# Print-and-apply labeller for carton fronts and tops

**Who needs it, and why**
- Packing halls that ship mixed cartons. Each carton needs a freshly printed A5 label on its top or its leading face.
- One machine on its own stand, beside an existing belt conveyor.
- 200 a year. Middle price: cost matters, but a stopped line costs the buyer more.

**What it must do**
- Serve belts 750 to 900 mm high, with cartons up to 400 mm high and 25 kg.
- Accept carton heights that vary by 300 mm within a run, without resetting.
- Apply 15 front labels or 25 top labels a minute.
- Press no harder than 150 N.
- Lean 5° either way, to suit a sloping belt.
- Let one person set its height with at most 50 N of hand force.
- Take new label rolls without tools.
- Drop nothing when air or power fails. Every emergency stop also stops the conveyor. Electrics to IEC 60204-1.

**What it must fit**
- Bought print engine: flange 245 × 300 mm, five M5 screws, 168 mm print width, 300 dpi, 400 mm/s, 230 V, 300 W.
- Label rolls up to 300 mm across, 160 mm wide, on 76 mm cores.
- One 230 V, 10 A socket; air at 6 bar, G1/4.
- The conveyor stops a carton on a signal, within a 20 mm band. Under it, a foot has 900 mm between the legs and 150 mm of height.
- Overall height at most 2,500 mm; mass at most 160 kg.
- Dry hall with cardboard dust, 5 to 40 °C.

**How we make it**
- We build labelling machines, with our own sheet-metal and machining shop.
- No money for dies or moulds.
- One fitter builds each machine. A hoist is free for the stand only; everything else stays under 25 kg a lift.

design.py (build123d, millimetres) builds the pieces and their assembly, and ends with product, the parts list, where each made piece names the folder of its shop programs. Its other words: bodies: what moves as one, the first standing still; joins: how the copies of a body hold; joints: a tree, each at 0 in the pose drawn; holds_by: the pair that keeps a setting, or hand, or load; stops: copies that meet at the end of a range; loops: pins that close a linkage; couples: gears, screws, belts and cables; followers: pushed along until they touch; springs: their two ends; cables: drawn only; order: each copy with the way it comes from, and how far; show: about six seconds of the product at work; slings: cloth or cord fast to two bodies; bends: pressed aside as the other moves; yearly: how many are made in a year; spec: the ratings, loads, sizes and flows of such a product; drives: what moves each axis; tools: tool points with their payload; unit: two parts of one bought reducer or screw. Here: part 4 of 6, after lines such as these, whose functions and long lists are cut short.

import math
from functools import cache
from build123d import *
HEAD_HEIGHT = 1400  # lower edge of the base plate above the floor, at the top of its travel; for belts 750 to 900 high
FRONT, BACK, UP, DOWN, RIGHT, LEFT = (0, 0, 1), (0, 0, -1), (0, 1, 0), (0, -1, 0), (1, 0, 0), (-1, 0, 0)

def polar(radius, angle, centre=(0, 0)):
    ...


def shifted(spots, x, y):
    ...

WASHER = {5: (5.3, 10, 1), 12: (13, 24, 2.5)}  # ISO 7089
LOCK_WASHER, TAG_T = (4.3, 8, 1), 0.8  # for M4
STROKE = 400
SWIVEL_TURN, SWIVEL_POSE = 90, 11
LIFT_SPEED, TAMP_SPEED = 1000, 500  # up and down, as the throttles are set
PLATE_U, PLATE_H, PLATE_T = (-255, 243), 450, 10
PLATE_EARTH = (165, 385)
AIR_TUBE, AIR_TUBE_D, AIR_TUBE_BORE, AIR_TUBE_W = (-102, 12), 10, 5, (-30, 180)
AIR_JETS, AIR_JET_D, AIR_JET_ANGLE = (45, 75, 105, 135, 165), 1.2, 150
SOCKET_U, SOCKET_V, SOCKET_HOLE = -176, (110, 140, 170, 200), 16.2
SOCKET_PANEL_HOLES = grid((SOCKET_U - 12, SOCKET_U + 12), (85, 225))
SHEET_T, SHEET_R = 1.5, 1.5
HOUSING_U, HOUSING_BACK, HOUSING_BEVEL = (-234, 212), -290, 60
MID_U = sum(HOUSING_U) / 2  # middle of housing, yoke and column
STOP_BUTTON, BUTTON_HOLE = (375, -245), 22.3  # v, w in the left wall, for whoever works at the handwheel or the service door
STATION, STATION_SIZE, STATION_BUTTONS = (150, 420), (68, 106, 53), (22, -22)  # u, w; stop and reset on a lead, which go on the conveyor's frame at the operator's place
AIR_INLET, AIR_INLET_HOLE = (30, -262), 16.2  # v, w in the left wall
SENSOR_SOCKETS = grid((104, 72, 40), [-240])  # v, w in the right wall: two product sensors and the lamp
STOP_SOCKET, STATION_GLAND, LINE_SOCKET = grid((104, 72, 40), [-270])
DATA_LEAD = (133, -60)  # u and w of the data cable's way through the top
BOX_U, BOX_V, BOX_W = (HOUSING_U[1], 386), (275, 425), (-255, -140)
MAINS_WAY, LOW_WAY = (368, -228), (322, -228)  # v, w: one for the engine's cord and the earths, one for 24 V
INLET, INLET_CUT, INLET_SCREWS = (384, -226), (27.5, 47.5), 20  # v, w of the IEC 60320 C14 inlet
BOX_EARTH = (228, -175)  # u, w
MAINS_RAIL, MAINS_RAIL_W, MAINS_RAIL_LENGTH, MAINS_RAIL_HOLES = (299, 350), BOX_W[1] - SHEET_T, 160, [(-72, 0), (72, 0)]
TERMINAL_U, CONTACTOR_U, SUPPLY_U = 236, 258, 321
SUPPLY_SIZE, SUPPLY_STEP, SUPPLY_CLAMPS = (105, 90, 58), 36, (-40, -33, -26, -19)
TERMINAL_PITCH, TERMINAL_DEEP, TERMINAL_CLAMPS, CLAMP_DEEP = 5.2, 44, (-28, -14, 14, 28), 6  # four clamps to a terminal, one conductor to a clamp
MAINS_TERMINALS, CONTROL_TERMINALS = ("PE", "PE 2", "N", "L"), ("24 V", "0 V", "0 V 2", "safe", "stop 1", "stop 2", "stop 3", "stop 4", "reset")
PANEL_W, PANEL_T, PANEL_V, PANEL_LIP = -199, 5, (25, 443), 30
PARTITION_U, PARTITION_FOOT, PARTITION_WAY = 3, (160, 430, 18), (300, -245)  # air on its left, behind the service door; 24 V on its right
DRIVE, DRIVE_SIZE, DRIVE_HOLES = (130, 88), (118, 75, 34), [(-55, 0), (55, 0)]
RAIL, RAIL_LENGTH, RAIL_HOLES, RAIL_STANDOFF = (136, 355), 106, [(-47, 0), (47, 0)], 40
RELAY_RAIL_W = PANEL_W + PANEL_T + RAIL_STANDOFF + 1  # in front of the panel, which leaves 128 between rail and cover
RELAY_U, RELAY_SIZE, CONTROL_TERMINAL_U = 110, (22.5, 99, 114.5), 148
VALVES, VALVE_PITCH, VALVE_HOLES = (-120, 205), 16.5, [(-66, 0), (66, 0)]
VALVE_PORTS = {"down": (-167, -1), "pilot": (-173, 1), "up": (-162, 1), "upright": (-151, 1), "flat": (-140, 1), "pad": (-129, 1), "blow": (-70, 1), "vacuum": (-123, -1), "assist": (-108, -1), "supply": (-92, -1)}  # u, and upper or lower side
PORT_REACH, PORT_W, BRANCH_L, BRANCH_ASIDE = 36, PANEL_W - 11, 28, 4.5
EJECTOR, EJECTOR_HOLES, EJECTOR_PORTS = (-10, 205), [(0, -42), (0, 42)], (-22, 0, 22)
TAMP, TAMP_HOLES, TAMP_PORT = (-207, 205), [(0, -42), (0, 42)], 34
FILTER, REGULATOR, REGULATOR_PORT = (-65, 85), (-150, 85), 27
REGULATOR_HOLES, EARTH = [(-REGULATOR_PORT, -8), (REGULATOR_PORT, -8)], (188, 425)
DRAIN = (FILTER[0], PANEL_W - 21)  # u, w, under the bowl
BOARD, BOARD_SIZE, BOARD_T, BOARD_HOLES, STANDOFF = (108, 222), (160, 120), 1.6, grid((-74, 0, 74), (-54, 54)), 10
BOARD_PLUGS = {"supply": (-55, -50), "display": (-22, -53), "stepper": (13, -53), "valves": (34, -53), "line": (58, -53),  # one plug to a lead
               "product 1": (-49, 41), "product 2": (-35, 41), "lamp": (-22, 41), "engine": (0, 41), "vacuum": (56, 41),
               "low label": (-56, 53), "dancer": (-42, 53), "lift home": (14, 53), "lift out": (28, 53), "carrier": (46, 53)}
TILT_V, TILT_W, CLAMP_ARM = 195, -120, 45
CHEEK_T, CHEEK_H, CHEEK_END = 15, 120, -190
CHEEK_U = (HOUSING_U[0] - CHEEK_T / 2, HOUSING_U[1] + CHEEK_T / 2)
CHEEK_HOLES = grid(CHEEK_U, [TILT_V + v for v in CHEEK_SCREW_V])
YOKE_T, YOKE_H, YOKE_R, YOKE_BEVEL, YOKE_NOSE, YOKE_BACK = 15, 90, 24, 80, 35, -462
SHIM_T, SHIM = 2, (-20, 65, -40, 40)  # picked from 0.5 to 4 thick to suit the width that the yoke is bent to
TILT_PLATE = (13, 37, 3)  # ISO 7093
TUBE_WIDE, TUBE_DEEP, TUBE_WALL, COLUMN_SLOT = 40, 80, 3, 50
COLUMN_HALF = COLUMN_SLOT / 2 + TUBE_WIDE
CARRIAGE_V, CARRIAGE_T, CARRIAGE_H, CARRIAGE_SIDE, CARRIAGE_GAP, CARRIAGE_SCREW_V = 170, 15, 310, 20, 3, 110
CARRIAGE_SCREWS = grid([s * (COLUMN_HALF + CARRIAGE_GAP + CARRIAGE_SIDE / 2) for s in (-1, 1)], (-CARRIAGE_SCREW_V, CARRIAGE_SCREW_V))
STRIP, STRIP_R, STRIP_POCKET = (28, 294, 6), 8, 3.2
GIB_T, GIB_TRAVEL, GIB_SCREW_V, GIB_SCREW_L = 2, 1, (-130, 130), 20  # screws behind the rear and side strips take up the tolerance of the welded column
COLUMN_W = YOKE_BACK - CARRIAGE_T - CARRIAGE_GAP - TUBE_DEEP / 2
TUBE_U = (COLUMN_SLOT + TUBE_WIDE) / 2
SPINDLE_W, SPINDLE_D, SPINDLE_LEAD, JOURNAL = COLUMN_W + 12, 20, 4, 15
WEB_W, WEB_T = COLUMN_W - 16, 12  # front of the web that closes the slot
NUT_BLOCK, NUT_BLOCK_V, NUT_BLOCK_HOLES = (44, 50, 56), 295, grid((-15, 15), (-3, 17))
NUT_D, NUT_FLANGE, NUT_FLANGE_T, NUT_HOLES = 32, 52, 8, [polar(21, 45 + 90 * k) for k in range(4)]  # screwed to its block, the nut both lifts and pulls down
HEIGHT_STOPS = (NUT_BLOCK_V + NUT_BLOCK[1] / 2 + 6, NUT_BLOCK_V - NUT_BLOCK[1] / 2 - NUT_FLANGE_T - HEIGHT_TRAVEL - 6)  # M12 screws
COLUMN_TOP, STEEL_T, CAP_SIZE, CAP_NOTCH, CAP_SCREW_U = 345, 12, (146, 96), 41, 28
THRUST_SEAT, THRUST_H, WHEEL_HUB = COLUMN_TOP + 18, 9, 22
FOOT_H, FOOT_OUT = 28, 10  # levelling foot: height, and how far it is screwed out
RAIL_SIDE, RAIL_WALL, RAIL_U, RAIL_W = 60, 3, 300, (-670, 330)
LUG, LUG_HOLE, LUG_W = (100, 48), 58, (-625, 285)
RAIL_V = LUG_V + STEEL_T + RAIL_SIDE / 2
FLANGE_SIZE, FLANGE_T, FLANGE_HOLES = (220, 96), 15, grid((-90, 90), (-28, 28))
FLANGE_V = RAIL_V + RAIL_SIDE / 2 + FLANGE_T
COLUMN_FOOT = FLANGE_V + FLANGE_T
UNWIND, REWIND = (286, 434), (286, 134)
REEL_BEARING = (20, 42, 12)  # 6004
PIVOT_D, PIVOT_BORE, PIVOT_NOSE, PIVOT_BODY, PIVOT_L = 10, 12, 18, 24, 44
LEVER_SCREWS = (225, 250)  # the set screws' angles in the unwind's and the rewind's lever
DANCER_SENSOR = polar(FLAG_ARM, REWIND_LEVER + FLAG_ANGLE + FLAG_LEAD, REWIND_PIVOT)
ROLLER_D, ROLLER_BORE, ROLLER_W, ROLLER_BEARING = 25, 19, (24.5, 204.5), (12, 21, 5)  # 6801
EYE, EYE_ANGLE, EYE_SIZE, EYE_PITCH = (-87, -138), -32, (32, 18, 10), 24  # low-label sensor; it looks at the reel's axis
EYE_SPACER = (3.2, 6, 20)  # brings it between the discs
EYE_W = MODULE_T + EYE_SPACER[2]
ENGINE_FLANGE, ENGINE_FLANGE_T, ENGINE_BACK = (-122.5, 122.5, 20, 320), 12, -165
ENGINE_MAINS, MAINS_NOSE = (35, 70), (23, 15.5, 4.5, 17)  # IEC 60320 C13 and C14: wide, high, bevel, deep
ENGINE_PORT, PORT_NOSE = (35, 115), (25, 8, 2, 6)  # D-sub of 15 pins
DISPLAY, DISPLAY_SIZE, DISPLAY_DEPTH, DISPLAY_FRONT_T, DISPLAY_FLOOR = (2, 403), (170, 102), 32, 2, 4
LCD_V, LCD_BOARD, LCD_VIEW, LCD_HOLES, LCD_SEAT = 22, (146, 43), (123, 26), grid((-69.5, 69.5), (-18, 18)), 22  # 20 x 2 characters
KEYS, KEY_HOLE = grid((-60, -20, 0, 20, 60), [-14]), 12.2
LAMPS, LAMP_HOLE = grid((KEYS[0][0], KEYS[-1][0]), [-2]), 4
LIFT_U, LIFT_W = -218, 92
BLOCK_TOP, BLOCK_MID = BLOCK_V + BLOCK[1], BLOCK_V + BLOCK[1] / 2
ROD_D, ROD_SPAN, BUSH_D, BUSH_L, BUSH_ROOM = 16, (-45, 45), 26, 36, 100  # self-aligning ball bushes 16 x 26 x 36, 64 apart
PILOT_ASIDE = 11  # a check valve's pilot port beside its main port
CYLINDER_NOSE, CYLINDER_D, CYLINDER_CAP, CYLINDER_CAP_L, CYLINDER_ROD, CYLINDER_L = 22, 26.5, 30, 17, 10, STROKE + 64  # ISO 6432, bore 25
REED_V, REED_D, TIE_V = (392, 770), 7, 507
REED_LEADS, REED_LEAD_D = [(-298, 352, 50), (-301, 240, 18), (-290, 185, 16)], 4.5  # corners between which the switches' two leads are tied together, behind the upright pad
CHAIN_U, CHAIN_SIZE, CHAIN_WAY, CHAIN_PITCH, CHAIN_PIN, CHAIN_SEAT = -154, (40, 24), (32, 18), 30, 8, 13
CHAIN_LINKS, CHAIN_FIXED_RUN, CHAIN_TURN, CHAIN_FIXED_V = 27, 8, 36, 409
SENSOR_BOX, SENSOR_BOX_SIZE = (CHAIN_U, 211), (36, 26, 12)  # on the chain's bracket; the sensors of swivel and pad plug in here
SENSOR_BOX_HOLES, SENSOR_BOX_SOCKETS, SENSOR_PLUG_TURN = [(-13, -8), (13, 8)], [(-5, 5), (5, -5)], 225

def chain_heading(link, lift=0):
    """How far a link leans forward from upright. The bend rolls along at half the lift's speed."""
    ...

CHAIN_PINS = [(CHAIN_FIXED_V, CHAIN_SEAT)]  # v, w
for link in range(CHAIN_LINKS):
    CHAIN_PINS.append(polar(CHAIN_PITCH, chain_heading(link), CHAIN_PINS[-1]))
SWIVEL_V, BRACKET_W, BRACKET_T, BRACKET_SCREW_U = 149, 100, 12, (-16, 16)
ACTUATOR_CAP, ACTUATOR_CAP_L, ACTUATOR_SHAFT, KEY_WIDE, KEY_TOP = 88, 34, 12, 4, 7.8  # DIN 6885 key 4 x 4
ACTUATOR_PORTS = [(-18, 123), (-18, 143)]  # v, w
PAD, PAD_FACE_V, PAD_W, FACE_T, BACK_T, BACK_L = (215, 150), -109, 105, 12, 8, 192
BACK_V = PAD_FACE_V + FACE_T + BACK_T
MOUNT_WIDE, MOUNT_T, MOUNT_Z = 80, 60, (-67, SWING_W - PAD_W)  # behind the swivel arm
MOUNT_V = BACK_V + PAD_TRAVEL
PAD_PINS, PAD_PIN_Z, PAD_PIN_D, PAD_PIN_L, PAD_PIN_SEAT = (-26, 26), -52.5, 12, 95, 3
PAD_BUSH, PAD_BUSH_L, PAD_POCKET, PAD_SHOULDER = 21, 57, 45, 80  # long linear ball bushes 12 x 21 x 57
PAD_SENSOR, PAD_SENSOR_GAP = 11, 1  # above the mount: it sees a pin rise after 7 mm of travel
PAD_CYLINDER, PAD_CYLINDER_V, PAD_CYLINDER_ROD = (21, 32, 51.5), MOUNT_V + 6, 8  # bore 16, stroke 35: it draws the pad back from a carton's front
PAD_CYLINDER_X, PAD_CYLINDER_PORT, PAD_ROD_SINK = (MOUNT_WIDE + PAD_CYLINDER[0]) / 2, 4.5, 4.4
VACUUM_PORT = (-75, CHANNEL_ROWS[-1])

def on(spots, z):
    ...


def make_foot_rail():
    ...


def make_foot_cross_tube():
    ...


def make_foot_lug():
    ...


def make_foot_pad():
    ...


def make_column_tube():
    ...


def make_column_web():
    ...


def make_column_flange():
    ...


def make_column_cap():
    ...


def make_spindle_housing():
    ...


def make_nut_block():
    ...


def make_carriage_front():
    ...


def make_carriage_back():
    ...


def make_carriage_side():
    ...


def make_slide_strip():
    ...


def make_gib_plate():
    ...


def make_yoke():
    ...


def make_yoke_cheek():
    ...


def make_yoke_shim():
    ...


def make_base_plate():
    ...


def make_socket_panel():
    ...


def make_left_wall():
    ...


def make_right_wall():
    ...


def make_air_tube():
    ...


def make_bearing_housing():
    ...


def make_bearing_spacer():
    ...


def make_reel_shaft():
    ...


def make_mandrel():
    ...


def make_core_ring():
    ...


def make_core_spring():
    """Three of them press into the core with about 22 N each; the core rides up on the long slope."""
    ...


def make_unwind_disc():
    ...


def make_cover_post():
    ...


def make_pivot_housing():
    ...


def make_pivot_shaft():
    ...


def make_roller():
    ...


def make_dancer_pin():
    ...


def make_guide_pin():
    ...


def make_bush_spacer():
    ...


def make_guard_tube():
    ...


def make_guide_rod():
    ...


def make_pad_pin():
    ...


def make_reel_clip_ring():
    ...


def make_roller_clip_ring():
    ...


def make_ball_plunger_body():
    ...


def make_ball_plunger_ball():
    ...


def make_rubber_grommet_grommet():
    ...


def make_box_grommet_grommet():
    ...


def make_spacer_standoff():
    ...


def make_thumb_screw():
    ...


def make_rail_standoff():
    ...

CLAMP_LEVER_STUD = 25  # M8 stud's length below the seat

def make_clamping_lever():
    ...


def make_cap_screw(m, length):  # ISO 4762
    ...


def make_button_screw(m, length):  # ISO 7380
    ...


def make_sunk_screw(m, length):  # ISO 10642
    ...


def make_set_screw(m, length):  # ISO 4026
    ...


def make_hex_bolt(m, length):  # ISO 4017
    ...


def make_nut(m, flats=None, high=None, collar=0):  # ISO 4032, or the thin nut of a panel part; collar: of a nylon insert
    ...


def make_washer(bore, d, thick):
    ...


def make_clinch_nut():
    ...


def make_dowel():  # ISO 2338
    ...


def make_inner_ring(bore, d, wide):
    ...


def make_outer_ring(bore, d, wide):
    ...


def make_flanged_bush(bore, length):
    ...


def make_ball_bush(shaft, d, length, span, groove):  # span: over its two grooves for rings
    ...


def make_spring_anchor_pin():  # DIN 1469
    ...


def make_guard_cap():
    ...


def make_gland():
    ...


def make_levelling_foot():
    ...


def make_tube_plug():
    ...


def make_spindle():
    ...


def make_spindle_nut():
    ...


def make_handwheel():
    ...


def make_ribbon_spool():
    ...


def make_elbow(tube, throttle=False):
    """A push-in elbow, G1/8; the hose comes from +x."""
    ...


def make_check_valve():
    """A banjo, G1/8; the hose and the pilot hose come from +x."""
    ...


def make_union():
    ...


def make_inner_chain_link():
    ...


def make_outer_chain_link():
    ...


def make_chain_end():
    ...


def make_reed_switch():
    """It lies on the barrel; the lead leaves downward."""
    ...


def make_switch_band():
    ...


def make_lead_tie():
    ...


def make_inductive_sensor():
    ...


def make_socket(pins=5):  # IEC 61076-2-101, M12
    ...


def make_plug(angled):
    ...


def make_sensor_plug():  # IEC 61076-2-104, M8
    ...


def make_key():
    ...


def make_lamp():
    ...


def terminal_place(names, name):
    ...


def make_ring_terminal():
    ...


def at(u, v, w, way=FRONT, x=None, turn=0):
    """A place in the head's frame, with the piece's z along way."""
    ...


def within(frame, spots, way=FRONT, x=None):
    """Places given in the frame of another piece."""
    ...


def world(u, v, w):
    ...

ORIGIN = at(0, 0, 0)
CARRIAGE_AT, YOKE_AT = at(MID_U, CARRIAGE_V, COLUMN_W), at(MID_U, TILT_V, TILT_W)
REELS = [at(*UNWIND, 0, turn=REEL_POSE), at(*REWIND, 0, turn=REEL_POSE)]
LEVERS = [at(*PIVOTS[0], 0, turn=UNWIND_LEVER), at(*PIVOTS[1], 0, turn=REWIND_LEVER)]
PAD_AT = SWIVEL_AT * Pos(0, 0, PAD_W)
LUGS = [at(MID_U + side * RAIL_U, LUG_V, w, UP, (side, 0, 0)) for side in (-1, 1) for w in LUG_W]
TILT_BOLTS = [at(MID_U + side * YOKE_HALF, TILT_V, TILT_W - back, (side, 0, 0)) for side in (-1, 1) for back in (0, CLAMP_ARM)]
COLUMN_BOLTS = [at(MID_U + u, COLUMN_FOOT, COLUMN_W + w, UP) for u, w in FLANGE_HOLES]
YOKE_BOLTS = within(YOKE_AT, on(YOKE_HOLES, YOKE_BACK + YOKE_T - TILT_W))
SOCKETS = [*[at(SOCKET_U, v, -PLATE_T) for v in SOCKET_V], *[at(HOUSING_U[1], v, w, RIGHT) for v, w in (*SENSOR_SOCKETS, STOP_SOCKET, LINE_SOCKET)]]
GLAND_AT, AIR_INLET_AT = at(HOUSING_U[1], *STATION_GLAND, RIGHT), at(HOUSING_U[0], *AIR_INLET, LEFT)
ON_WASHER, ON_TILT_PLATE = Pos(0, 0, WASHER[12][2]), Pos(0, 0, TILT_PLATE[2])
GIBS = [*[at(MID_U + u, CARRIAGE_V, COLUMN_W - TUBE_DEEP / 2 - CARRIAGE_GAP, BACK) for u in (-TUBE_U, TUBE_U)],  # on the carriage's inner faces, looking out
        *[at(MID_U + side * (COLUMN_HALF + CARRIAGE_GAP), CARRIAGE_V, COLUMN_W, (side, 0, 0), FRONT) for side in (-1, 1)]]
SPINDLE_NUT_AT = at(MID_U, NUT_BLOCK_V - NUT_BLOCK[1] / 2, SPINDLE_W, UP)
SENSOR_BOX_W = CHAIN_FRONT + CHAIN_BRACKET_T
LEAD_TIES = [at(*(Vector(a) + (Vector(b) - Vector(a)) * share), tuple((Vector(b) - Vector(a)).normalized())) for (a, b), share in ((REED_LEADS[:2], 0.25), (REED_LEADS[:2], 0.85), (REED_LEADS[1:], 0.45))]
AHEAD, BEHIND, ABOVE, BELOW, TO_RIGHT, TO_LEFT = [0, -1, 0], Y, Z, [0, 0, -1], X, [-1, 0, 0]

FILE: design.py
def female(d, pitch, spots, depth, way=FRONT):
    return [{"male": False, "d": d, "pitch": pitch, "from": list(spot), "to": list(Vector(spot) - Vector(way) * depth)} for spot in spots]


def n(name, *numbers):
    """Copies of a piece: those of these numbers, or the first."""
    return [f"{name}-{k}" for k in numbers or [1]]


def span(name, first, last):
    return n(name, *range(first, last + 1))


def put(copies, way=None, travel=40, **more):
    return {"put": [copies] if isinstance(copies, str) else copies, **({"from": way, "travel": travel} if way else {}), **more}


def group(name, *steps):
    return {"group": name, "steps": list(steps)}


def toward(frame, way):
    """A direction of that frame, in the product's."""
    return list((frame * Pos(*way)).position - frame.position)


def spot(frame, *place):
    return list((frame * Pos(*place)).position)


def hinge(name, on, moves, place, axis=AHEAD, **more):
    return {"name": name, "type": "hinge", "on": on, "moves": moves, "at": place, "axis": axis, **more}


def cable(d, finish, *corners, bend=None, ties=()):
    """A cable along straight runs between corners (u, v, w), rounded; a body's name among them holds for those that follow. It passes through the ties."""
    body, points = "head", []
    for corner in corners:
        if isinstance(corner, str):
            body = corner
        else:
            points.append((body, Vector(world(*corner[:3])), corner[3] if len(corner) > 3 else bend or 4 * d))
    runs = [b[1] - a[1] for a, b in zip(points, points[1:])]
    through = [(points[0][0], points[0][1], runs[0])]
    for k, ((body, corner, radius), before, after) in enumerate(zip(points[1:], runs, runs[1:])):
        leg = min(radius * math.tan(math.radians(before.get_angle(after)) / 2), before.length * (0.5 if k else 0.98), after.length * (0.5 if k < len(runs) - 2 else 0.98))
        for place, way in ((corner - before.normalized() * leg, before), (corner + after.normalized() * leg, after)):
            if (place - through[-1][1]).length > 1:
                through.append((body, place, way))
    if (points[-1][1] - through[-1][1]).length < 1:
        through.pop()
    through.append((points[-1][0], points[-1][1], runs[-1]))
    for tie in ties:
        k = min(range(1, len(through)), key=lambda k: (through[k - 1][1] - tie).length + (through[k][1] - tie).length - (through[k][1] - through[k - 1][1]).length)
        through.insert(k, (through[k][0], tie, through[k][1] - through[k - 1][1]))
    return {"d": d, "finish": finish, "through": [[body, [round(c, 2) for c in place], [round(c, 4) for c in way.normalized()]] for body, place, way in through]}


LINK_BODIES = ["head", *[f"link {k}" for k in range(1, CHAIN_LINKS - 1)], "carrier"]


def through_chain(u):
    """Corners from behind the base plate, through the chain, to its moving end."""
    way = [(u, 345, -120), (u, 345, CHAIN_SEAT)]
    for body, (v, w) in zip(LINK_BODIES[1:], CHAIN_PINS[1:]):
        way += [body, (u, v, w, 46)]
    return way


def on_pad(x, y, w):
    """A corner given about the swivel's axis, as the pad lies."""
    return (*polar(y, 90 - SWIVEL_POSE, polar(x, -SWIVEL_POSE, (LIFT_U, SWIVEL_V))), w)


def plug(name, reach, aside=0):
    """The foot of a plug on the control board, and a corner behind it."""
    u, v = BOARD[0] - BOARD_PLUGS[name][0] + aside, BOARD[1] + BOARD_PLUGS[name][1]
    return [(u, v, PANEL_W - STANDOFF - BOARD_T - 1), (u, v, reach)]


def port(name, reach=35):
    """A port of the valve terminal, and a corner in front of it."""
    u, side = VALVE_PORTS[name]
    return [(u, VALVES[1] + PORT_REACH * side, PORT_W), (u, VALVES[1] + (PORT_REACH + reach) * side, PORT_W)]


def pilot(side, reach):
    """An outlet of the pilot's Y, and a corner above it."""
    u, v, w = VALVE_PORTS["pilot"][0], VALVES[1] + PORT_REACH + BRANCH_L, PORT_W + side * BRANCH_ASIDE
    return [(u, v - 10, w), (u, v + reach, w)]


def tied(side):
    """The corners of one of the two leads that are tied together."""
    return [(u + side * REED_LEAD_D / 2, v, w, 36) for u, v, w in REED_LEADS]


def in_ties(side):
    return [tie.position + Vector(side * REED_LEAD_D / 2, 0, 0) for tie in LEAD_TIES]


def terminal(name, clamp, reach, deep=CLAMP_DEEP):
    """One clamp of a terminal, and a corner behind it. A single core goes in to the floor; a sheath ends at the mouth."""
    names, u, v, w = (MAINS_TERMINALS, TERMINAL_U, MAINS_RAIL[1], MAINS_RAIL_W) if name in MAINS_TERMINALS else (CONTROL_TERMINALS, CONTROL_TERMINAL_U, RAIL[1], RELAY_RAIL_W)
    u, v = u + terminal_place(names, name), v + TERMINAL_CLAMPS[clamp]
    return [(u, v, w - TERMINAL_DEEP + deep), (u, v, reach)]


def supply_clamp(clamp, end, reach):
    u, v = SUPPLY_U + SUPPLY_CLAMPS[clamp], MAINS_RAIL[1] + 37 * end
    return [(u, v, MAINS_RAIL_W - SUPPLY_STEP + CLAMP_DEEP), (u, v, reach)]


def relay(aside, end, w, reach=14):
    """A clamp in the safety relay's upper or lower face, and a corner in front of it."""
    u, v = RELAY_U + aside, RAIL[1] + end * RELAY_SIZE[1] / 2
    return [(u, v, w), (u, v + end * reach, w)]


def contactor(aside, end, reach):
    u, v = CONTACTOR_U + aside, MAINS_RAIL[1] + 33 * end
    return [(u, v, MAINS_RAIL_W - 46), (u, v, reach)]


def through(way, start, end, aside=(0, 0)):
    """Two corners on a line along u through the grommet at way (v, w)."""
    return [(u, way[0] + aside[0], way[1] + aside[1]) for u in (start, end)]


def sensor_plug(k):
    """The tail of a plug in the sensor box, and a corner in line with it."""
    return [(*polar(reach, SENSOR_PLUG_TURN, shifted(SENSOR_BOX_SOCKETS, *SENSOR_BOX)[k]), SENSOR_BOX_W + SENSOR_BOX_SIZE[2] + 9) for reach in (16, 25)]


def to_floor(u, w, aside):
    return [(u, -150, w, 400), "stand", (240 - aside, -750, w, 400), (240 - aside, FLOOR_V, w, 80)]


CHAIN_W, ELBOW_V, EJECTOR_W, FLOOR_V = CHAIN_PINS[-1][1], FILTER[1] + 31, PANEL_W - 32, 3 - HEAD_HEIGHT
CHECK_U, CHECK_V = LIFT_U + CYLINDER_CAP / 2 + 14, (BLOCK_TOP + CYLINDER_CAP_L / 2, BLOCK_TOP + CYLINDER_L - CYLINDER_CAP_L / 2)
SENSOR_X, SENSOR_Y, SENSOR_W = PAD_PINS[1] + PAD_PIN_D / 2 + PAD_SENSOR_GAP, MOUNT_V + MOUNT_T + PAD_SENSOR, PAD_W + PAD_PIN_Z  # the face of the pad's sensor
HOSE, BLUE_HOSE, LEAD, GREY_LEAD, YELLOW_LEAD = "black plastic", "#16255c plastic", "black rubber", "grey plastic", "#c9b92c plastic"
LIVE, NEUTRAL, GREEN, PLUS, MINUS = "brown plastic", "blue plastic", "#7fb439 plastic", "red plastic", "#24388c plastic"
INLET_TABS = [(BOX_U[1] - 32, INLET[0] + x, INLET[1] + y) for x, y in ((-7, -15), (7, -15), (0, -11))]  # live, neutral, earth
ENGINE_CORD = [*through(MAINS_WAY, 240, 186, (0, -3.5)), (184, 330, -279), (184, 280, -279), (ENGINE_MAINS[0], 120, -279), (*ENGINE_MAINS, -266), (*ENGINE_MAINS, ENGINE_BACK - 52)]
SOCKET_END, DRIVE_TOP, DRIVE_W = HOUSING_U[1] - 15, DRIVE[1] + DRIVE_SIZE[1] / 2 + 9, PANEL_W - 14  # where leads leave the sockets of the right wall, and enter the stepper drive
PAD_HOSE_X = PAD_CYLINDER_X + PAD_CYLINDER[0] / 2 + 10.5
CABLES = [
    # air: inlet > filter regulator > valve terminal; its vacuum valve > regulator > ejector > pad
    cable(8, BLUE_HOSE, *through(AIR_INLET, HOUSING_U[0] + 3, -14), (-14, 152, AIR_INLET[1]), (-38, 152, PORT_W), (-38, ELBOW_V, PORT_W), bend=24),
    cable(8, BLUE_HOSE, (FILTER[0] - REGULATOR_PORT, ELBOW_V, PORT_W), port("supply")[0]),
    cable(6, HOSE, port("vacuum")[0], (REGULATOR[0] + REGULATOR_PORT, ELBOW_V, PORT_W)),
    cable(6, HOSE, (-177, ELBOW_V, PORT_W), (-177, 138, PORT_W), (-177, 150, -266), (EJECTOR[0], 183, -266), (EJECTOR[0], 183, EJECTOR_W), bend=18),
    cable(6, HOSE, (DRAIN[0], FILTER[1] - 58, DRAIN[1]), (DRAIN[0], -60, DRAIN[1])),  # condensate
    cable(6, HOSE, *port("blow", 22), (-50, 258, -262), (EJECTOR[0], 227, -268), (EJECTOR[0], 227, EJECTOR_W), bend=18),
    cable(8, BLUE_HOSE, (*EJECTOR, EJECTOR_W), (*EJECTOR, -279), (-150, 250, -279), (-152, 345, -262), (-150, 345, -170), *through_chain(-142.5), (-142.5, 168, CHAIN_W, 30), (-126, 140, 200, 40), (-134, 85, 212, 40),
          "pad", on_pad(30, BACK_V + 8, 182) + (60,), on_pad(-20, BACK_V + 7, PAD_W + VACUUM_PORT[1]), on_pad(-42, BACK_V + 14, PAD_W + VACUUM_PORT[1]), on_pad(VACUUM_PORT[0] + 8, BACK_V + 14, PAD_W + VACUUM_PORT[1]), bend=24),
    # air assist, lift, swivel and the pad's cylinder
    cable(6, HOSE, port("assist")[0], (VALVE_PORTS["assist"][0], 12, PORT_W), (*AIR_TUBE, -100), (*AIR_TUBE, AIR_TUBE_W[0] - 6)),
    cable(6, HOSE, *port("up", 60), (-165, 301, -150), (CHECK_U, 362, -90), (CHECK_U, 362, 10), (CHECK_U, CHECK_V[0], 40), (CHECK_U, CHECK_V[0], LIFT_W - 15)),
    cable(6, HOSE, *port("down", 20), (TAMP[0], VALVES[1] - 56, PORT_W), (TAMP[0], TAMP[1] - TAMP_PORT, PORT_W), bend=19),
    cable(6, HOSE, (TAMP[0], TAMP[1] + TAMP_PORT, PORT_W), (TAMP[0], 252, PORT_W), (-200, 296, PORT_W), (-201.5, 300, -165), (-195, 383, -90), (-195, 383, 18), (-202, 420, 69), (-200, 690, 69, 90), (CHECK_U, 740, LIFT_W, 60), (CHECK_U, CHECK_V[1] - 15, LIFT_W)),
    cable(4, BLUE_HOSE, *pilot(1, 38), (-173, 310, -150), (CHECK_U, 372, -90), (CHECK_U, 372, 10), (CHECK_U, CHECK_V[0] + PILOT_ASIDE, 40), (CHECK_U, CHECK_V[0] + PILOT_ASIDE, LIFT_W - 17)),
    cable(4, BLUE_HOSE, *pilot(-1, 48), (-179, 320, -150), (CHECK_U, 394, -90), (CHECK_U, 394, 24), (-194, 425, 64), (-194, 690, 64, 90), (CHECK_U, 740, LIFT_W - PILOT_ASIDE, 60), (CHECK_U, CHECK_V[1] - 17, LIFT_W - PILOT_ASIDE)),
    *[cable(6, HOSE, *port(name, 18), (u, 290, PORT_W), (u, 320, -170), *through_chain(u), (u, 192, CHAIN_W), (-164, 172, w), (-164, SWIVEL_V + v + 8, w), bend=20)
      for name, u, (v, w) in zip(("upright", "flat"), (-156.5, -150), ACTUATOR_PORTS)],
    cable(4, HOSE, *port("pad", 60), (-134, 362, -222), (-162.3, 362, -212), (-162.3, 362, -170), *through_chain(-162.3), (-162.3, 184, CHAIN_W), (-168, 180, 88), (-180, 180, 35), (-212, 174, 34),
          "swivel arm", on_pad(-2, -8, 34), on_pad(PAD_HOSE_X, -8, 33), on_pad(PAD_HOSE_X, -12, SENSOR_W), on_pad(PAD_HOSE_X, PAD_CYLINDER_V + PAD_CYLINDER_PORT + 8, SENSOR_W), bend=12),
    # sensors of the applicator
    cable(4, YELLOW_LEAD, *plug("carrier", -232), (56, 372, -232), (56, 372, -150), (-167, 372, -150), *through_chain(-167), *[(-168, 184, w) for w in (CHAIN_W, SENSOR_BOX_W + 8)], (-168, SENSOR_BOX[1] - SENSOR_BOX_SIZE[1] / 2, SENSOR_BOX_W + 8), bend=12),
    cable(3, YELLOW_LEAD, "carrier", *sensor_plug(0), *[(*polar(ACTUATOR_CAP / 2 + out, 45, (LIFT_U, SWIVEL_V)), 168) for out in (14, 0)], bend=9),
    cable(3, YELLOW_LEAD, "carrier", *sensor_plug(1), (-177, 190, 140), (-177, 190, 60), (-186, 187, 28), (-214, 181, 28),
          "swivel arm", on_pad(-4, SENSOR_Y - 10, 28), on_pad(SENSOR_X + 40, SENSOR_Y - 10, 27), on_pad(SENSOR_X + 40, SENSOR_Y, SENSOR_W), on_pad(SENSOR_X + 26, SENSOR_Y, SENSOR_W), bend=10),
    cable(REED_LEAD_D, YELLOW_LEAD, (-234.8, REED_V[1] - 13, LIFT_W), (-236.25, 700, LIFT_W), (-236.25, 480, LIFT_W, 200), (-244, 410, LIFT_W + 6, 80), *tied(-1), (-262, SOCKET_V[2], 11.5), (SOCKET_U - 29, SOCKET_V[2], 11.5), ties=in_ties(-1)),
    cable(REED_LEAD_D, YELLOW_LEAD, (-234.8, REED_V[0] - 13, LIFT_W), (-234.8, 362, LIFT_W), (-272, 366, LIFT_W), *tied(1)[:2], (-290, 197, 16), (-255, SOCKET_V[3], 11.5), (SOCKET_U - 29, SOCKET_V[3], 11.5), bend=14, ties=in_ties(1)),
    *[cable(4, GREY_LEAD, (SOCKET_U, v, -25), (SOCKET_U, v, -70), (u, v + 30, -120), (u, high, -135), (lane, high, -135), (lane, high, -238), *plug(name, -238)[::-1])
      for v, u, high, lane, name in zip(SOCKET_V[2:], (-120, -128), (334, 346), (52, 62), ("lift out", "lift home"))],
    cable(3, GREY_LEAD, (EJECTOR[0] - 10, 232, -212), (-34, 232, -212), *through(PARTITION_WAY, -34, 36, (2, 4)), *plug("vacuum", -232)[::-1]),
    # display, low-label sensor, dancer sensor and the sockets of the right wall
    cable(6, LEAD, (DISPLAY[0], 358, 16), (DISPLAY[0], 314, 16), (44, 325, 18), (70, 344, 20), (100, 348, 20), (126, 335, 24), (132, 285, 26), (131, 285, -40), (130, 304, -120), (130, 304, -238), (119, 270, -240), (119, 230, -268), *plug("display", -268)[::-1], bend=18),
    cable(2, GREY_LEAD, (DISPLAY[0], 358, 16), (DISPLAY[0], 372, 16), (DISPLAY[0] - 10, 378, 7), (DISPLAY[0] - 10, DISPLAY[1] + LCD_V - 12, 7), (DISPLAY[0] - 10, DISPLAY[1] + LCD_V, LCD_SEAT - 9), bend=6),
    *[cable(2, GREY_LEAD, (DISPLAY[0] + u / 40, 358, 16), (DISPLAY[0] + u / 40, 366, 16), (DISPLAY[0] + u, 376, 9), (DISPLAY[0] + u, DISPLAY[1] + v, 9), (DISPLAY[0] + u, DISPLAY[1] + v, DISPLAY_DEPTH + DISPLAY_FRONT_T - 20), bend=6) for u, v in KEYS],
    *[cable(1.5, GREY_LEAD, (DISPLAY[0] + u, DISPLAY[1] + v, DISPLAY_DEPTH + DISPLAY_FRONT_T - 8), (DISPLAY[0] + u, DISPLAY[1] + v, 14), (DISPLAY[0] + end, DISPLAY[1] + 6, 16), (DISPLAY[0] + end, DISPLAY[1] + LCD_V - 5, 16), bend=5) for (u, v), end in zip(LAMPS, (-40, -6))],
    cable(4, LEAD, (*polar(-EYE_SIZE[0] / 2, EYE_ANGLE, shifted([EYE], *UNWIND)[0]), EYE_W + 5), (170, 314, EYE_W + 5), (156, 342, 22), (135, 344, 20), (137, 290, 22), (137, 290, -40), (164, 304, -120), (164, 304, -232), *plug("low label", -232)[::-1], bend=12),
    cable(3, GREY_LEAD, *[(*shifted([DANCER_SENSOR], *REWIND)[0], w) for w in (-80.7, -90)], (262, 150, -90), (276, 92, -90), (276, 92, -44), (190, 92, -44), (190, 120, -150), (150, 304, -176), (150, 304, -232), *plug("dancer", -232)[::-1], bend=9),
    *[cable(4, GREY_LEAD, *through(socket, SOCKET_END, u), (u, v, socket[1]), *plug(name, socket[1])[::-1], bend=12) for socket, u, v, name in zip(SENSOR_SOCKETS, (185, 180, 175), (244, 234, 224), ("product 1", "product 2", "lamp"))],
    *[cable(5, LEAD, *through(socket, HOUSING_U[1] + 31, hang), *to_floor(hang - 10, socket[1], 8 * k), (240 - 8 * k, FLOOR_V, -760), bend=35) for k, (socket, hang) in enumerate(zip(SENSOR_SOCKETS, (305, 287)))],
    cable(5, GREY_LEAD, *through(LINE_SOCKET, SOCKET_END, 60), (50, 120, -254), *plug("line", -254)[::-1], bend=15),
    # print engine: start signal, and the data cable with its spare loop
    cable(6, GREY_LEAD, (*ENGINE_PORT, ENGINE_BACK - 52), (*ENGINE_PORT, -250), (ENGINE_PORT[0], 190, -256), *plug("engine", -256)[::-1], bend=18),
    cable(5, LEAD, (90, 302, -100), (90, 350, -100), (DATA_LEAD[0], 400, DATA_LEAD[1]), (DATA_LEAD[0], 485, DATA_LEAD[1], 150), (168, 552, -60, 300), (225, 630, -65, 70), (140, 710, -80, 80), (10, 650, -100, 60),
          (115, 535, -110, 300), (160, 482, -115, 100), (296, 440, -120, 70), (296, 250, -120, 300), *to_floor(294, -150, 16), (224, FLOOR_V, -760)),
    # mains: inlet > terminals > power supply, and > contactor > engine
    *[cable(2.6, finish, tab, (u, *tab[1:]), *terminal(name, 3, tab[2])[::-1], bend=8) for finish, tab, u, name in zip((LIVE, NEUTRAL, GREEN), INLET_TABS, (270, 250, 240), ("L", "N", "PE"))],
    *[cable(2.6, finish, *terminal(name, 2, w), (SUPPLY_U + SUPPLY_CLAMPS[k], 364, w), *supply_clamp(k, 1, w)[::-1], bend=8) for finish, name, k, w in ((LIVE, "L", 0, -211), (NEUTRAL, "N", 1, -216))],
    *[cable(2.6, finish, *terminal(name, 1, w), *contactor(aside, -1, w)[::-1], bend=8) for finish, name, aside, w in ((LIVE, "L", 5, -211), (NEUTRAL, "N", 0, -217))],
    cable(7, LEAD, *contactor(2, 1, -226), *ENGINE_CORD, bend=21),  # its live and neutral cores have a clamp each
    # earth: the cord's core, which leaves the sheath before the contactor; connection box, equipment panel, base plate and 0 V
    cable(2.6, GREEN, *terminal("PE 2", 2, -226), (220, *ENGINE_CORD[0][1:], 8), *ENGINE_CORD[1:], bend=21),
    cable(2.6, GREEN, *terminal("PE", 0, -212), (BOX_EARTH[0], BOX_V[0] + 4.5, -212), (BOX_EARTH[0], BOX_V[0] + 4.5, BOX_EARTH[1] - 16), bend=8),
    cable(2.6, GREEN, *terminal("PE", 2, -224), *through(MAINS_WAY, 218, 196, (3, 4)), (EARTH[0], 386, PANEL_W - 3), (EARTH[0], EARTH[1] - 16, PANEL_W - 3), bend=8),
    cable(2.6, GREEN, *terminal("PE", 1, -224), *through(MAINS_WAY, 222, 182, (-3, 4)), (168, 402, -214), (PLATE_EARTH[0], 402, -150), (PLATE_EARTH[0], 430, -60), (PLATE_EARTH[0], 430, -PLATE_T - 3), (PLATE_EARTH[0], PLATE_EARTH[1] + 16, -PLATE_T - 3), bend=8),
    cable(2.6, GREEN, *supply_clamp(0, -1, -194), (274, 298, -194), (240, 298, -200), *terminal("PE 2", 0, -204)[::-1], bend=8),
    # 24 V, in cores and leads rated for mains: power supply > control terminals > board, safety relay, stepper drive and contactor
    *[cable(2.6, finish, *supply_clamp(k, -1, LOW_WAY[1] + w), *through(LOW_WAY, 270, 196, (-3, w)), *terminal(name, 2, LOW_WAY[1] + w)[::-1], bend=8) for finish, k, w, name in ((MINUS, 1, 3, "0 V"), (PLUS, 2, -3, "24 V"))],
    *[cable(2, finish, *terminal(name, clamp, w), (u, 290, w), (u, 200, w), *plug("supply", w, aside)[::-1])
      for finish, name, clamp, u, w, aside in ((PLUS, "24 V", 0, 136, -250, 7.5), (MINUS, "0 V", 0, 137, -246, 2.5), (PLUS, "safe", 1, 150, -254, -2.5))],
    *[cable(2, finish, *terminal(name, 3, w), (CONTROL_TERMINAL_U - 18, RAIL[1] + 62, w), *relay(aside, 1, w)[::-1], bend=6) for finish, name, aside, w in ((PLUS, "24 V", 8, -216), (MINUS, "0 V", 3, -222), (PLUS, "safe", -2, -228))],
    cable(2, PLUS, *terminal("24 V", 1, -216), (124, 330, -216), (124, 292, -220), *relay(8, -1, -228)[::-1], bend=6),
    *[cable(2, finish, *terminal(name, 0, w), (u, 290, w), (u, 150, w), (u, 150, DRIVE_W), (u, DRIVE_TOP, DRIVE_W)) for finish, name, u, w in ((PLUS, "safe", 167, -258), (MINUS, "0 V 2", 162, -262))],
    cable(4, GREY_LEAD, *contactor(-5, -1, -212), (246, 326, -216), *through(LOW_WAY, 232, 200, (3, 0)), (180, 352, -240), *terminal("safe", 2, -240, 1)[::-1], bend=12),
    # the stops: each core of a lead has a clamp of its own on the control terminals or the relay beside them; the lead is drawn to the first
    cable(5, GREY_LEAD, *through(STOP_BUTTON, HOUSING_U[0] + 45, -110), *through(PARTITION_WAY, -50, 30, (3.5, -2)), (70, 400, -240), (RELAY_U - 26, 424, -238), *relay(-7, 1, -238, 20)[::-1], bend=15),
    cable(6, LEAD, *terminal("stop 2", 0, -272, 1), (168, 290, -270), *through(STATION_GLAND, 170, 291), *to_floor(281, STATION_GLAND[1], 24), (216, FLOOR_V, 160, 200),
          *[(STATION[0], 14 - HEAD_HEIGHT, STATION[1] - STATION_SIZE[1] / 2 - back, 100) for back in (80, 16)], bend=24),
    cable(4, GREY_LEAD, *through((STOP_SOCKET[0] + 2.5, STOP_SOCKET[1]), SOCKET_END, 184), (190, 160, -256), (190, 290, -250), *terminal("stop 4", 0, -250, 1)[::-1], bend=12),  # the line's stop
    cable(4, GREY_LEAD, *through((STOP_SOCKET[0] - 2.5, STOP_SOCKET[1] + 2), SOCKET_END, 183), (150, 120, -258), (96, 160, -246), *relay(-7, -1, -242, 20)[::-1], bend=12),  # the relay's contacts to the line
    # drives
    cable(4, GREY_LEAD, *plug("stepper", -236), (106, 148, -236), (106, 148, DRIVE_W), (106, DRIVE_TOP, DRIVE_W), bend=12),
    cable(6, GREY_LEAD, (142, DRIVE_TOP, DRIVE_W), (142, 153, DRIVE_W), (142, 153, -250), (150, 13, -250), (180, 13, -120), (180, 87, -37), (272, 88, -37), (296, 93, -14), (318.9, 97, -14), bend=18),
    cable(6, GREY_LEAD, *plug("valves", -245), (40, 240, -245), *through(PARTITION_WAY, 34, -60, (-3.5, 0)), (-91, 285, PORT_W), (-91, VALVES[1] + PORT_REACH, PORT_W), bend=18),
]


def reel_module(k, plate, lever, spring, posts):
    """Steps that build the shaft, the dancer and the mandrel onto a module plate."""
    out, screw, bearing = toward(REELS[k - 1], RIGHT), toward(LEVERS[k - 1] * Rot(0, 0, LEVER_SCREWS[k - 1]), RIGHT), lambda j: n("Reel bearing outer", j) + n("Reel bearing inner", j)
    pair, four = (2 * k - 1, 2 * k), (4 * k - 3, 4 * k)
    return [
        group(f"reel shaft {k}", put(n("Reel shaft", k)), put(bearing(2 * k), BEHIND, 90), put(n("Bearing spacer", k), BEHIND, 90), put(bearing(2 * k - 1), BEHIND, 60),
              put(n("Reel circlip", k), BEHIND), put(n("Bearing housing", k), BEHIND, 100)),
        group(f"dancer {k}", put(n("Rewind arm" if k == 2 else "Unwind arm")), put(n("Pivot shaft", k), BEHIND), put(n("Dancer pin", k), AHEAD), put(n("Pin screw", k), BEHIND), *roller_steps(k)),
        group(f"lever {k}", put(lever), put(n("Spring anchor pin", k), AHEAD), *[put("Band pin-1", BEHIND)] * (k == 1)),
        put(plate), put(n("Pivot housing", k), BEHIND), put(n("Pivot bush", pair[0]), AHEAD), put(n("Pivot bush", pair[1]), BEHIND),
        put(f"@reel shaft {k}", BEHIND, 100), put(span("Housing screw", *four), AHEAD), put(posts, BEHIND), put(n("Post screw", *pair), AHEAD),
        put(n("Dancer stop screw", *pair), AHEAD), put(f"@dancer {k}", AHEAD, 90), put(spring, BEHIND, 80), put(f"@lever {k}", BEHIND), put(n("Lever set screw", k), screw, 10),
        put(n("Mandrel", k), AHEAD, 80), put(n("Mandrel set screw", *pair), out, 20),
    ]


def gib_steps(gibs, inside, outside):
    screws = [2 * k - j for k in gibs for j in (1, 0)]
    return [put(n("Gib plate", *gibs), inside), put(n("Slide strip", *[k + 2 for k in gibs]), inside), put(n("Gib screw", *screws), outside), put(n("Gib nut", *screws), outside)]


def roller_steps(k):
    bearing = lambda j: n("Roller bearing outer", j) + n("Roller bearing inner", j)
    return [group(f"roller {k}", put(n("Roller", k)), put(bearing(2 * k - 1), BEHIND, 15), put(bearing(2 * k), AHEAD, 15)), put(f"@roller {k}", AHEAD, 200), put(n("Roller circlip", k), AHEAD, 10)]


def reel_discs(k, inner, outer, screws):
    """Steps that put the discs, the core's springs and the roll on a mandrel."""
    three, out = (3 * k - 2, 3 * k), toward(REELS[k - 1], RIGHT)
    return [
        group(f"inner disc {k}", put(n("Core ring", 2 * k - 1)), put(inner, BEHIND), put(span("Disc screw", *three), BEHIND)),
        group(f"core holder {k}", put(n("Core ring", 4 + k)), put(span("Core spring", *three), BEHIND), put(span("Core spring screw", *three), BEHIND, 15)),
        group(f"outer disc {k}", put(n("Core ring", 2 * k)), put(outer, AHEAD), *screws),
        put(f"@inner disc {k}", AHEAD, 200), put(n("Ring set screw", k), out, 20), put(f"@core holder {k}", AHEAD, 160), put(n("Ring set screw", 2 + k), out, 20),
        put(n("Liner roll" if k == 2 else "Label roll"), AHEAD, 200), put(f"@outer disc {k}", AHEAD, 60),
    ]


def chain_bend(k, lift=0):
    return chain_heading(k, lift) - chain_heading(k - 1, lift)


def stroke(start, end):
    """A move of the lift, link by link of the cable chain; three of its hinges are left to close the loop."""
    step, moves, last, speed = 2 * CHAIN_PITCH, [], start, TAMP_SPEED if end > start else LIFT_SPEED
    for lift in sorted({end, *[h for h in range(0, STROKE, step) if min(start, end) < h < max(start, end)]}, reverse=end < start):
        crown = CHAIN_FIXED_RUN + 2 - min(lift, last) // step
        bends = {f"chain {k}": chain_bend(k, lift) - chain_bend(k) for k in range(1, CHAIN_LINKS - 1) if k not in (crown - 1, crown + 1, CHAIN_LINKS - 2)}
        moves.append({"move": {"lift": lift, **bends}, "seconds": abs(lift - last) / speed, "steady": True})
        last = lift
    return moves


ROLLER_PINS = n("Dancer pin", 1, 2) + n("Guide pin", 1, 2)
NORMAL = toward(PAD_AT, UP)
BENEATH = toward(PAD_AT, DOWN)
PAD_RIGHT, PAD_LEFT = toward(PAD_AT, RIGHT), toward(PAD_AT, LEFT)
ENGINE_PIECES = [*[f"{name}-1" for name in ("Engine frame", "Engine hood", "Engine door", "Engine window", "Engine console", "Engine screen", "Platen", "Print head", "Head latch")], *n("Ribbon spool", 1, 2)]
STATION_PIECES = ["Stop station-1", "Stop station button-1", "Reset button-1"]


if __name__ == "__main__":
    foot_rail = make_foot_rail()
    foot_lug = make_foot_lug()
    tube_plug = make_tube_plug()
    levelling_foot = make_levelling_foot()
    foot_nut = make_nut(12)
    column_tube = make_column_tube()
    column_washer = make_washer(*WASHER[12])
    column_bolt = make_hex_bolt(12, 30)
    spindle_bush = make_flanged_bush(JOURNAL, 12)
    spindle_housing_screw = make_cap_screw(6, 20)
    height_stop_screw = make_cap_screw(12, 25)
    carriage_side = make_carriage_side()
    slide_strip = make_slide_strip()
    gib_plate = make_gib_plate()
    gib_screw = make_set_screw(8, 20)
    gib_nut = make_nut(8, 13, 4)
    nut_screw = make_cap_screw(5, 20)
    nut_block_screw = make_cap_screw(6, 30)
    carriage_screw = make_cap_screw(8, 30)
    yoke_washer = make_washer(*WASHER[12])
    yoke_bolt = make_hex_bolt(12, 30)
    tilt_washer = make_washer(*WASHER[12])
    tilt_plate_washer = make_washer(*TILT_PLATE)
    tilt_bolt = make_hex_bolt(12, 35)
    yoke_shim = make_yoke_shim()
    yoke_cheek = make_yoke_cheek()
    cheek_screw = make_sunk_screw(8, 25)
    socket_panel_screw = make_button_screw(4, 10)
    socket = make_socket()
    socket_nut = make_nut(16, 19, 3)
    angled_plug = make_plug(True)
    straight_plug = make_plug(False)
    clinch_nut = make_clinch_nut()
    wall_screw = make_button_screw(5, 10)
    cover_screw = make_button_screw(5, 8)
    box_screw = make_button_screw(5, 8)
    service_screw = make_thumb_screw()
    box_grommet = make_box_grommet_grommet()
    grommet = make_rubber_grommet_grommet()
    inlet_screw = make_button_screw(3, 8)
    inlet_nut = make_nut(3)
    panel_screw = make_button_screw(5, 10)
    equipment_screw = make_button_screw(4, 8)
    rail_standoff = make_rail_standoff()
    rail_standoff_screw = make_button_screw(4, 12)
    rail_screw = make_button_screw(4, 8)
    rail_nut = make_nut(4)
    lock_washer = make_washer(*LOCK_WASHER)
    earth_tag = make_ring_terminal()
    earth_screw = make_button_screw(4, 6)
    standoff = make_spacer_standoff()
    board_screw = make_button_screw(3, 6)
    ribbon_spool = make_ribbon_spool()
    engine_screw = make_cap_screw(5, 20)
    display_screw = make_cap_screw(5, 12)
    lcd_screw = make_button_screw(3, 8)
    key = make_key()
    key_nut = make_nut(12, 14, 2.5)
    lamp = make_lamp()
    display_front_screw = make_button_screw(3, 8)
    module_screw = make_cap_screw(6, 20)
    bearing_housing = make_bearing_housing()
    housing_screw = make_cap_screw(5, 25)
    reel_bearing_outer = make_outer_ring(*REEL_BEARING)
    reel_bearing_inner = make_inner_ring(*REEL_BEARING)
    bearing_spacer = make_bearing_spacer()
    reel_shaft = make_reel_shaft()
    reel_circlip = make_reel_clip_ring()
    mandrel = make_mandrel()
    mandrel_set_screw = make_set_screw(6, 10)
    core_ring = make_core_ring()
    core_spring = make_core_spring()
    core_spring_screw = make_button_screw(4, 10)
    ring_set_screw = make_set_screw(6, 16)
    ball_plunger = make_ball_plunger_body()
    plunger_ball = make_ball_plunger_ball()
    unwind_disc = make_unwind_disc()
    disc_screw = make_button_screw(4, 12)
    grip_screw = make_cap_screw(4, 20)
    drum_set_screw = make_set_screw(4, 8)
    motor_plate_washer = make_washer(*WASHER[5])
    motor_plate_screw = make_cap_screw(5, 12)
    motor_screw = make_cap_screw(5, 10)
    reel_pulley_set_screw = make_set_screw(5, 8)
    motor_pulley_set_screw = make_set_screw(3, 4)
    dancer_sensor = make_inductive_sensor()
    dancer_sensor_nut = make_nut(8, 13, 4)
    cover_post = make_cover_post()
    post_screw = make_cap_screw(5, 25)
    reel_wall_screw = make_button_screw(4, 10)
    reel_cover_screw = make_button_screw(5, 10)
    sensor_spacer = make_washer(*EYE_SPACER)
    sensor_screw = make_cap_screw(3, 35)
    pivot_housing = make_pivot_housing()
    pivot_bush = make_flanged_bush(PIVOT_D, 10)
    pivot_shaft = make_pivot_shaft()
    lever_set_screw = make_set_screw(4, 6)
    spring_anchor_pin = make_spring_anchor_pin()
    band_nut = make_nut(4)
    dancer_stop_screw = make_cap_screw(6, 10)
    dancer_pin = make_dancer_pin()
    guide_pin = make_guide_pin()
    pin_screw = make_cap_screw(6, 20)
    roller = make_roller()
    roller_bearing_outer = make_outer_ring(*ROLLER_BEARING)
    roller_bearing_inner = make_inner_ring(*ROLLER_BEARING)
    roller_circlip = make_roller_clip_ring()
    adapter_screw = make_sunk_screw(6, 20)

    applicator_cheek_screw = make_sunk_screw(6, 25)
    block_dowel = make_dowel()
    block_screw = make_cap_screw(6, 25)
    ball_bush = make_ball_bush(ROD_D, BUSH_D, BUSH_L, 24.6, 1.3)
    bush_spacer = make_bush_spacer()
    retainer_screw = make_button_screw(4, 10)
    guard_tube = make_guard_tube()
    guard_cap = make_guard_cap()
    throttle_elbow = make_elbow(6, True)
    check_valve = make_check_valve()
    lead_tie = make_lead_tie()
    reed_switch = make_reed_switch()
    switch_band = make_switch_band()
    guide_rod = make_guide_rod()
    rod_screw = make_cap_screw(8, 20)
    chain_bracket_screw = make_button_screw(5, 12)
    sensor_box_screw = make_cap_screw(3, 20)
    sensor_box_nut = make_nut(3)
    carrier_plug = make_sensor_plug()
    chain_end = make_chain_end()
    inner_chain_link = make_inner_chain_link()
    outer_chain_link = make_outer_chain_link()
    chain_end_screw = make_button_screw(4, 8)
    chain_anchor_screw = make_cap_screw(4, 14)
    bracket_screw = make_cap_screw(6, 25)
    actuator_screw = make_sunk_screw(6, 25)
    arm_washer = make_washer(5.3, 20, 1.2)
    arm_screw = make_cap_screw(5, 12)
    mount_screw = make_cap_screw(6, 25)
    pad_bush = make_ball_bush(PAD_PIN_D, PAD_BUSH, PAD_BUSH_L, 46, 1.3)
    pad_retainer_screw = make_button_screw(4, 10)
    pad_pin = make_pad_pin()
    pad_pin_screw = make_sunk_screw(6, 16)
    pad_sensor_nut = make_nut(8, 13, 4)
    pad_cylinder_screw = make_cap_screw(4, 30)
    pad_screw = make_sunk_screw(4, 20)
    vacuum_elbow = make_elbow(8)
    assembly = Compound(children=[
        at(MID_U - RAIL_U + RAIL_SIDE / 2, RAIL_V, COLUMN_W, RIGHT, FRONT) * make_foot_cross_tube(),  # Foot cross tube-1
        *[at(MID_U + side * RAIL_U, RAIL_V, RAIL_W[0]) * foot_rail for side in (-1, 1)],  # Foot rail
        at(MID_U, FLANGE_V - FLANGE_T, COLUMN_W, UP) * make_foot_pad(),  # Foot pad-1
        *[place * foot_lug for place in LUGS],  # Foot lug
        *[at(MID_U + side * RAIL_U, RAIL_V, w, way) * tube_plug for side in (-1, 1) for w, way in zip(RAIL_W, (BACK, FRONT))],  # Tube plug
        *[lug * Pos(LUG_HOLE, 0, -FOOT_OUT) * levelling_foot for lug in LUGS],  # Levelling foot
        *[lug * Pos(LUG_HOLE, 0, STEEL_T) * foot_nut for lug in LUGS],  # Foot nut
        *[at(MID_U + side * TUBE_U, COLUMN_FOOT, COLUMN_W, UP) * column_tube for side in (-1, 1)],  # Column tube
        at(MID_U, COLUMN_FOOT, WEB_W) * make_column_web(),  # Column web-1
        at(MID_U, FLANGE_V, COLUMN_W, UP) * make_column_flange(),  # Column flange-1
        at(MID_U, COLUMN_TOP, COLUMN_W, UP) * make_column_cap(),  # Column cap-1
        *[place * column_washer for place in COLUMN_BOLTS],  # Column washer
        *[place * column_bolt for place in [place * ON_WASHER for place in COLUMN_BOLTS]],  # Column bolt
        *[place * spindle_bush for place in [at(MID_U, COLUMN_FOOT, SPINDLE_W, UP), at(MID_U, COLUMN_TOP, SPINDLE_W, DOWN)]],  # Spindle bush
        at(MID_U, 0, SPINDLE_W, UP) * make_spindle(),  # Spindle-1
        SPINDLE_NUT_AT * make_spindle_nut(),  # Spindle nut-1
        at(MID_U, NUT_BLOCK_V, YOKE_BACK - CARRIAGE_T) * make_nut_block(),  # Nut block-1
        *[place * nut_screw for place in within(SPINDLE_NUT_AT, on(NUT_HOLES, -NUT_FLANGE_T), BACK)],  # Nut screw
        at(MID_U, COLUMN_TOP, SPINDLE_W, UP) * make_spindle_housing(),  # Spindle housing-1
        *[at(MID_U + side * CAP_SCREW_U, COLUMN_TOP + STEEL_T + 10, SPINDLE_W, UP) * spindle_housing_screw for side in (-1, 1)],  # Spindle housing screw
        at(MID_U, THRUST_SEAT, SPINDLE_W, UP) * make_washer(16, 28, 6.2),  # Thrust bearing seat-1
        at(MID_U, THRUST_SEAT + 6.2, SPINDLE_W, UP) * make_washer(15, 28, 2.8),  # Thrust bearing washer-1
        at(MID_U, THRUST_SEAT + THRUST_H, SPINDLE_W, UP) * make_handwheel(),  # Handwheel-1
        at(MID_U, THRUST_SEAT + THRUST_H + WHEEL_HUB, SPINDLE_W, UP) * make_washer(*WASHER[12]),  # Handwheel washer-1
        at(MID_U, THRUST_SEAT + THRUST_H + WHEEL_HUB, SPINDLE_W, UP) * ON_WASHER * make_nut(12, collar=3.6),  # Handwheel nut-1
        *[at(MID_U, v, WEB_W - WEB_T, BACK) * height_stop_screw for v in HEIGHT_STOPS],  # Height stop screw
        CARRIAGE_AT * Pos(0, 0, TUBE_DEEP / 2 + CARRIAGE_GAP) * make_carriage_front(),  # Carriage front-1
        at(MID_U, CARRIAGE_V, COLUMN_W - TUBE_DEEP / 2 - CARRIAGE_GAP, BACK) * make_carriage_back(),  # Carriage back-1
        *[place * carriage_side for place in GIBS[2:]],  # Carriage side
        *[place * slide_strip for place in [at(MID_U + u, CARRIAGE_V, COLUMN_W + side * (TUBE_DEEP / 2 + CARRIAGE_GAP + STRIP_POCKET), (0, 0, -side)) for side in (1, -1) for u in (-TUBE_U, TUBE_U)] + [at(MID_U + side * (COLUMN_HALF + CARRIAGE_GAP + STRIP_POCKET), CARRIAGE_V, COLUMN_W, (-side, 0, 0), FRONT) for side in (-1, 1)]],  # Slide strip
        *[gib * Pos(0, 0, STRIP_POCKET) * gib_plate for gib in GIBS],  # Gib plate
        *[gib * Pos(0, v, STRIP_POCKET + GIB_T + GIB_SCREW_L) * gib_screw for gib in GIBS for v in GIB_SCREW_V],  # Gib screw
        *[gib * Pos(0, v, thick) * gib_nut for gib, thick in zip(GIBS, [CARRIAGE_T] * 2 + [CARRIAGE_SIDE] * 2) for v in GIB_SCREW_V],  # Gib nut
        GIBS[3] * Pos(0, 0, STRIP_POCKET + GIB_T + CLAMP_LEVER_STUD) * Rot(0, 0, 90) * make_clamping_lever(),  # Clamping lever-1
        *[place * nut_block_screw for place in within(at(MID_U, NUT_BLOCK_V, YOKE_BACK), on(NUT_BLOCK_HOLES, 0))],  # Nut block screw
        *[place * carriage_screw for side in (1, -1) for place in within(CARRIAGE_AT, on(CARRIAGE_SCREWS, side * (YOKE_BACK - COLUMN_W)), (0, 0, side))],  # Carriage screw
        YOKE_AT * make_yoke(),  # Yoke-1
        *[place * yoke_washer for place in YOKE_BOLTS],  # Yoke washer
        *[place * yoke_bolt for place in [place * ON_WASHER for place in YOKE_BOLTS]],  # Yoke bolt
        *[place * tilt_plate_washer for place in TILT_BOLTS],  # Tilt plate washer
        *[place * ON_TILT_PLATE * tilt_washer for place in TILT_BOLTS],  # Tilt washer
        *[place * ON_TILT_PLATE * ON_WASHER * tilt_bolt for place in TILT_BOLTS],  # Tilt bolt
        *[at(u, TILT_V, TILT_W, RIGHT, BACK) * yoke_shim for u in (HOUSING_U[0] - CHEEK_T - SHIM_T, HOUSING_U[1] + CHEEK_T)],  # Yoke shim
        ORIGIN * make_base_plate(),  # Base plate-1
        *[at(u, TILT_V, TILT_W) * yoke_cheek for u in CHEEK_U],  # Yoke cheek
        *[place * cheek_screw for place in within(ORIGIN, on(CHEEK_HOLES, 0))],  # Cheek screw
        at(0, 0, -PLATE_T) * make_socket_panel(),  # Socket panel-1
        *[place * socket_panel_screw for place in within(ORIGIN, on(SOCKET_PANEL_HOLES, -PLATE_T - SHEET_T), BACK)],  # Socket panel screw
        *[place * socket for place in SOCKETS[:7]],  # Socket
        SOCKETS[7] * make_socket(8),  # Stop socket-1
        SOCKETS[8] * make_socket(),  # Line socket-1
        *[place * socket_nut for place in [place * Pos(0, 0, -SHEET_T - 3) for place in SOCKETS]],  # Socket nut
        *[place * angled_plug for place in [place * Pos(0, 0, -4.5) * Rot(0, 0, 180) for place in SOCKETS[2:4]]],  # Angled plug
        *[place * straight_plug for place in [place * Pos(0, 0, -4.5) for place in SOCKETS[4:6]]],  # Straight plug
        SOCKETS[7] * Pos(0, 0, -4.5) * straight_plug,  # Stop loop plug-1
        GLAND_AT * make_gland(),  # Station gland-1
        GLAND_AT * Pos(0, 0, -SHEET_T - 3) * make_nut(12, 15, 3),  # Station gland nut-1
        at(*AIR_TUBE, 0, turn=AIR_JET_ANGLE) * make_air_tube(),  # Air tube-1
        at(*AIR_TUBE, AIR_TUBE_W[1]) * make_set_screw(6, 6),  # Air tube plug-1
        at(AIR_TUBE[0], AIR_TUBE[1] - AIR_TUBE_D / 2 - 6, -PLATE_T / 2, DOWN) * make_set_screw(4, 6),  # Air tube set screw-1
        at(*AIR_TUBE, AIR_TUBE_W[0]) * make_union(),  # Air tube union-1
        at(HOUSING_U[0], 0, 0) * make_left_wall(),  # Left wall-1
        at(HOUSING_U[1], 0, 0) * make_right_wall(),  # Right wall-1
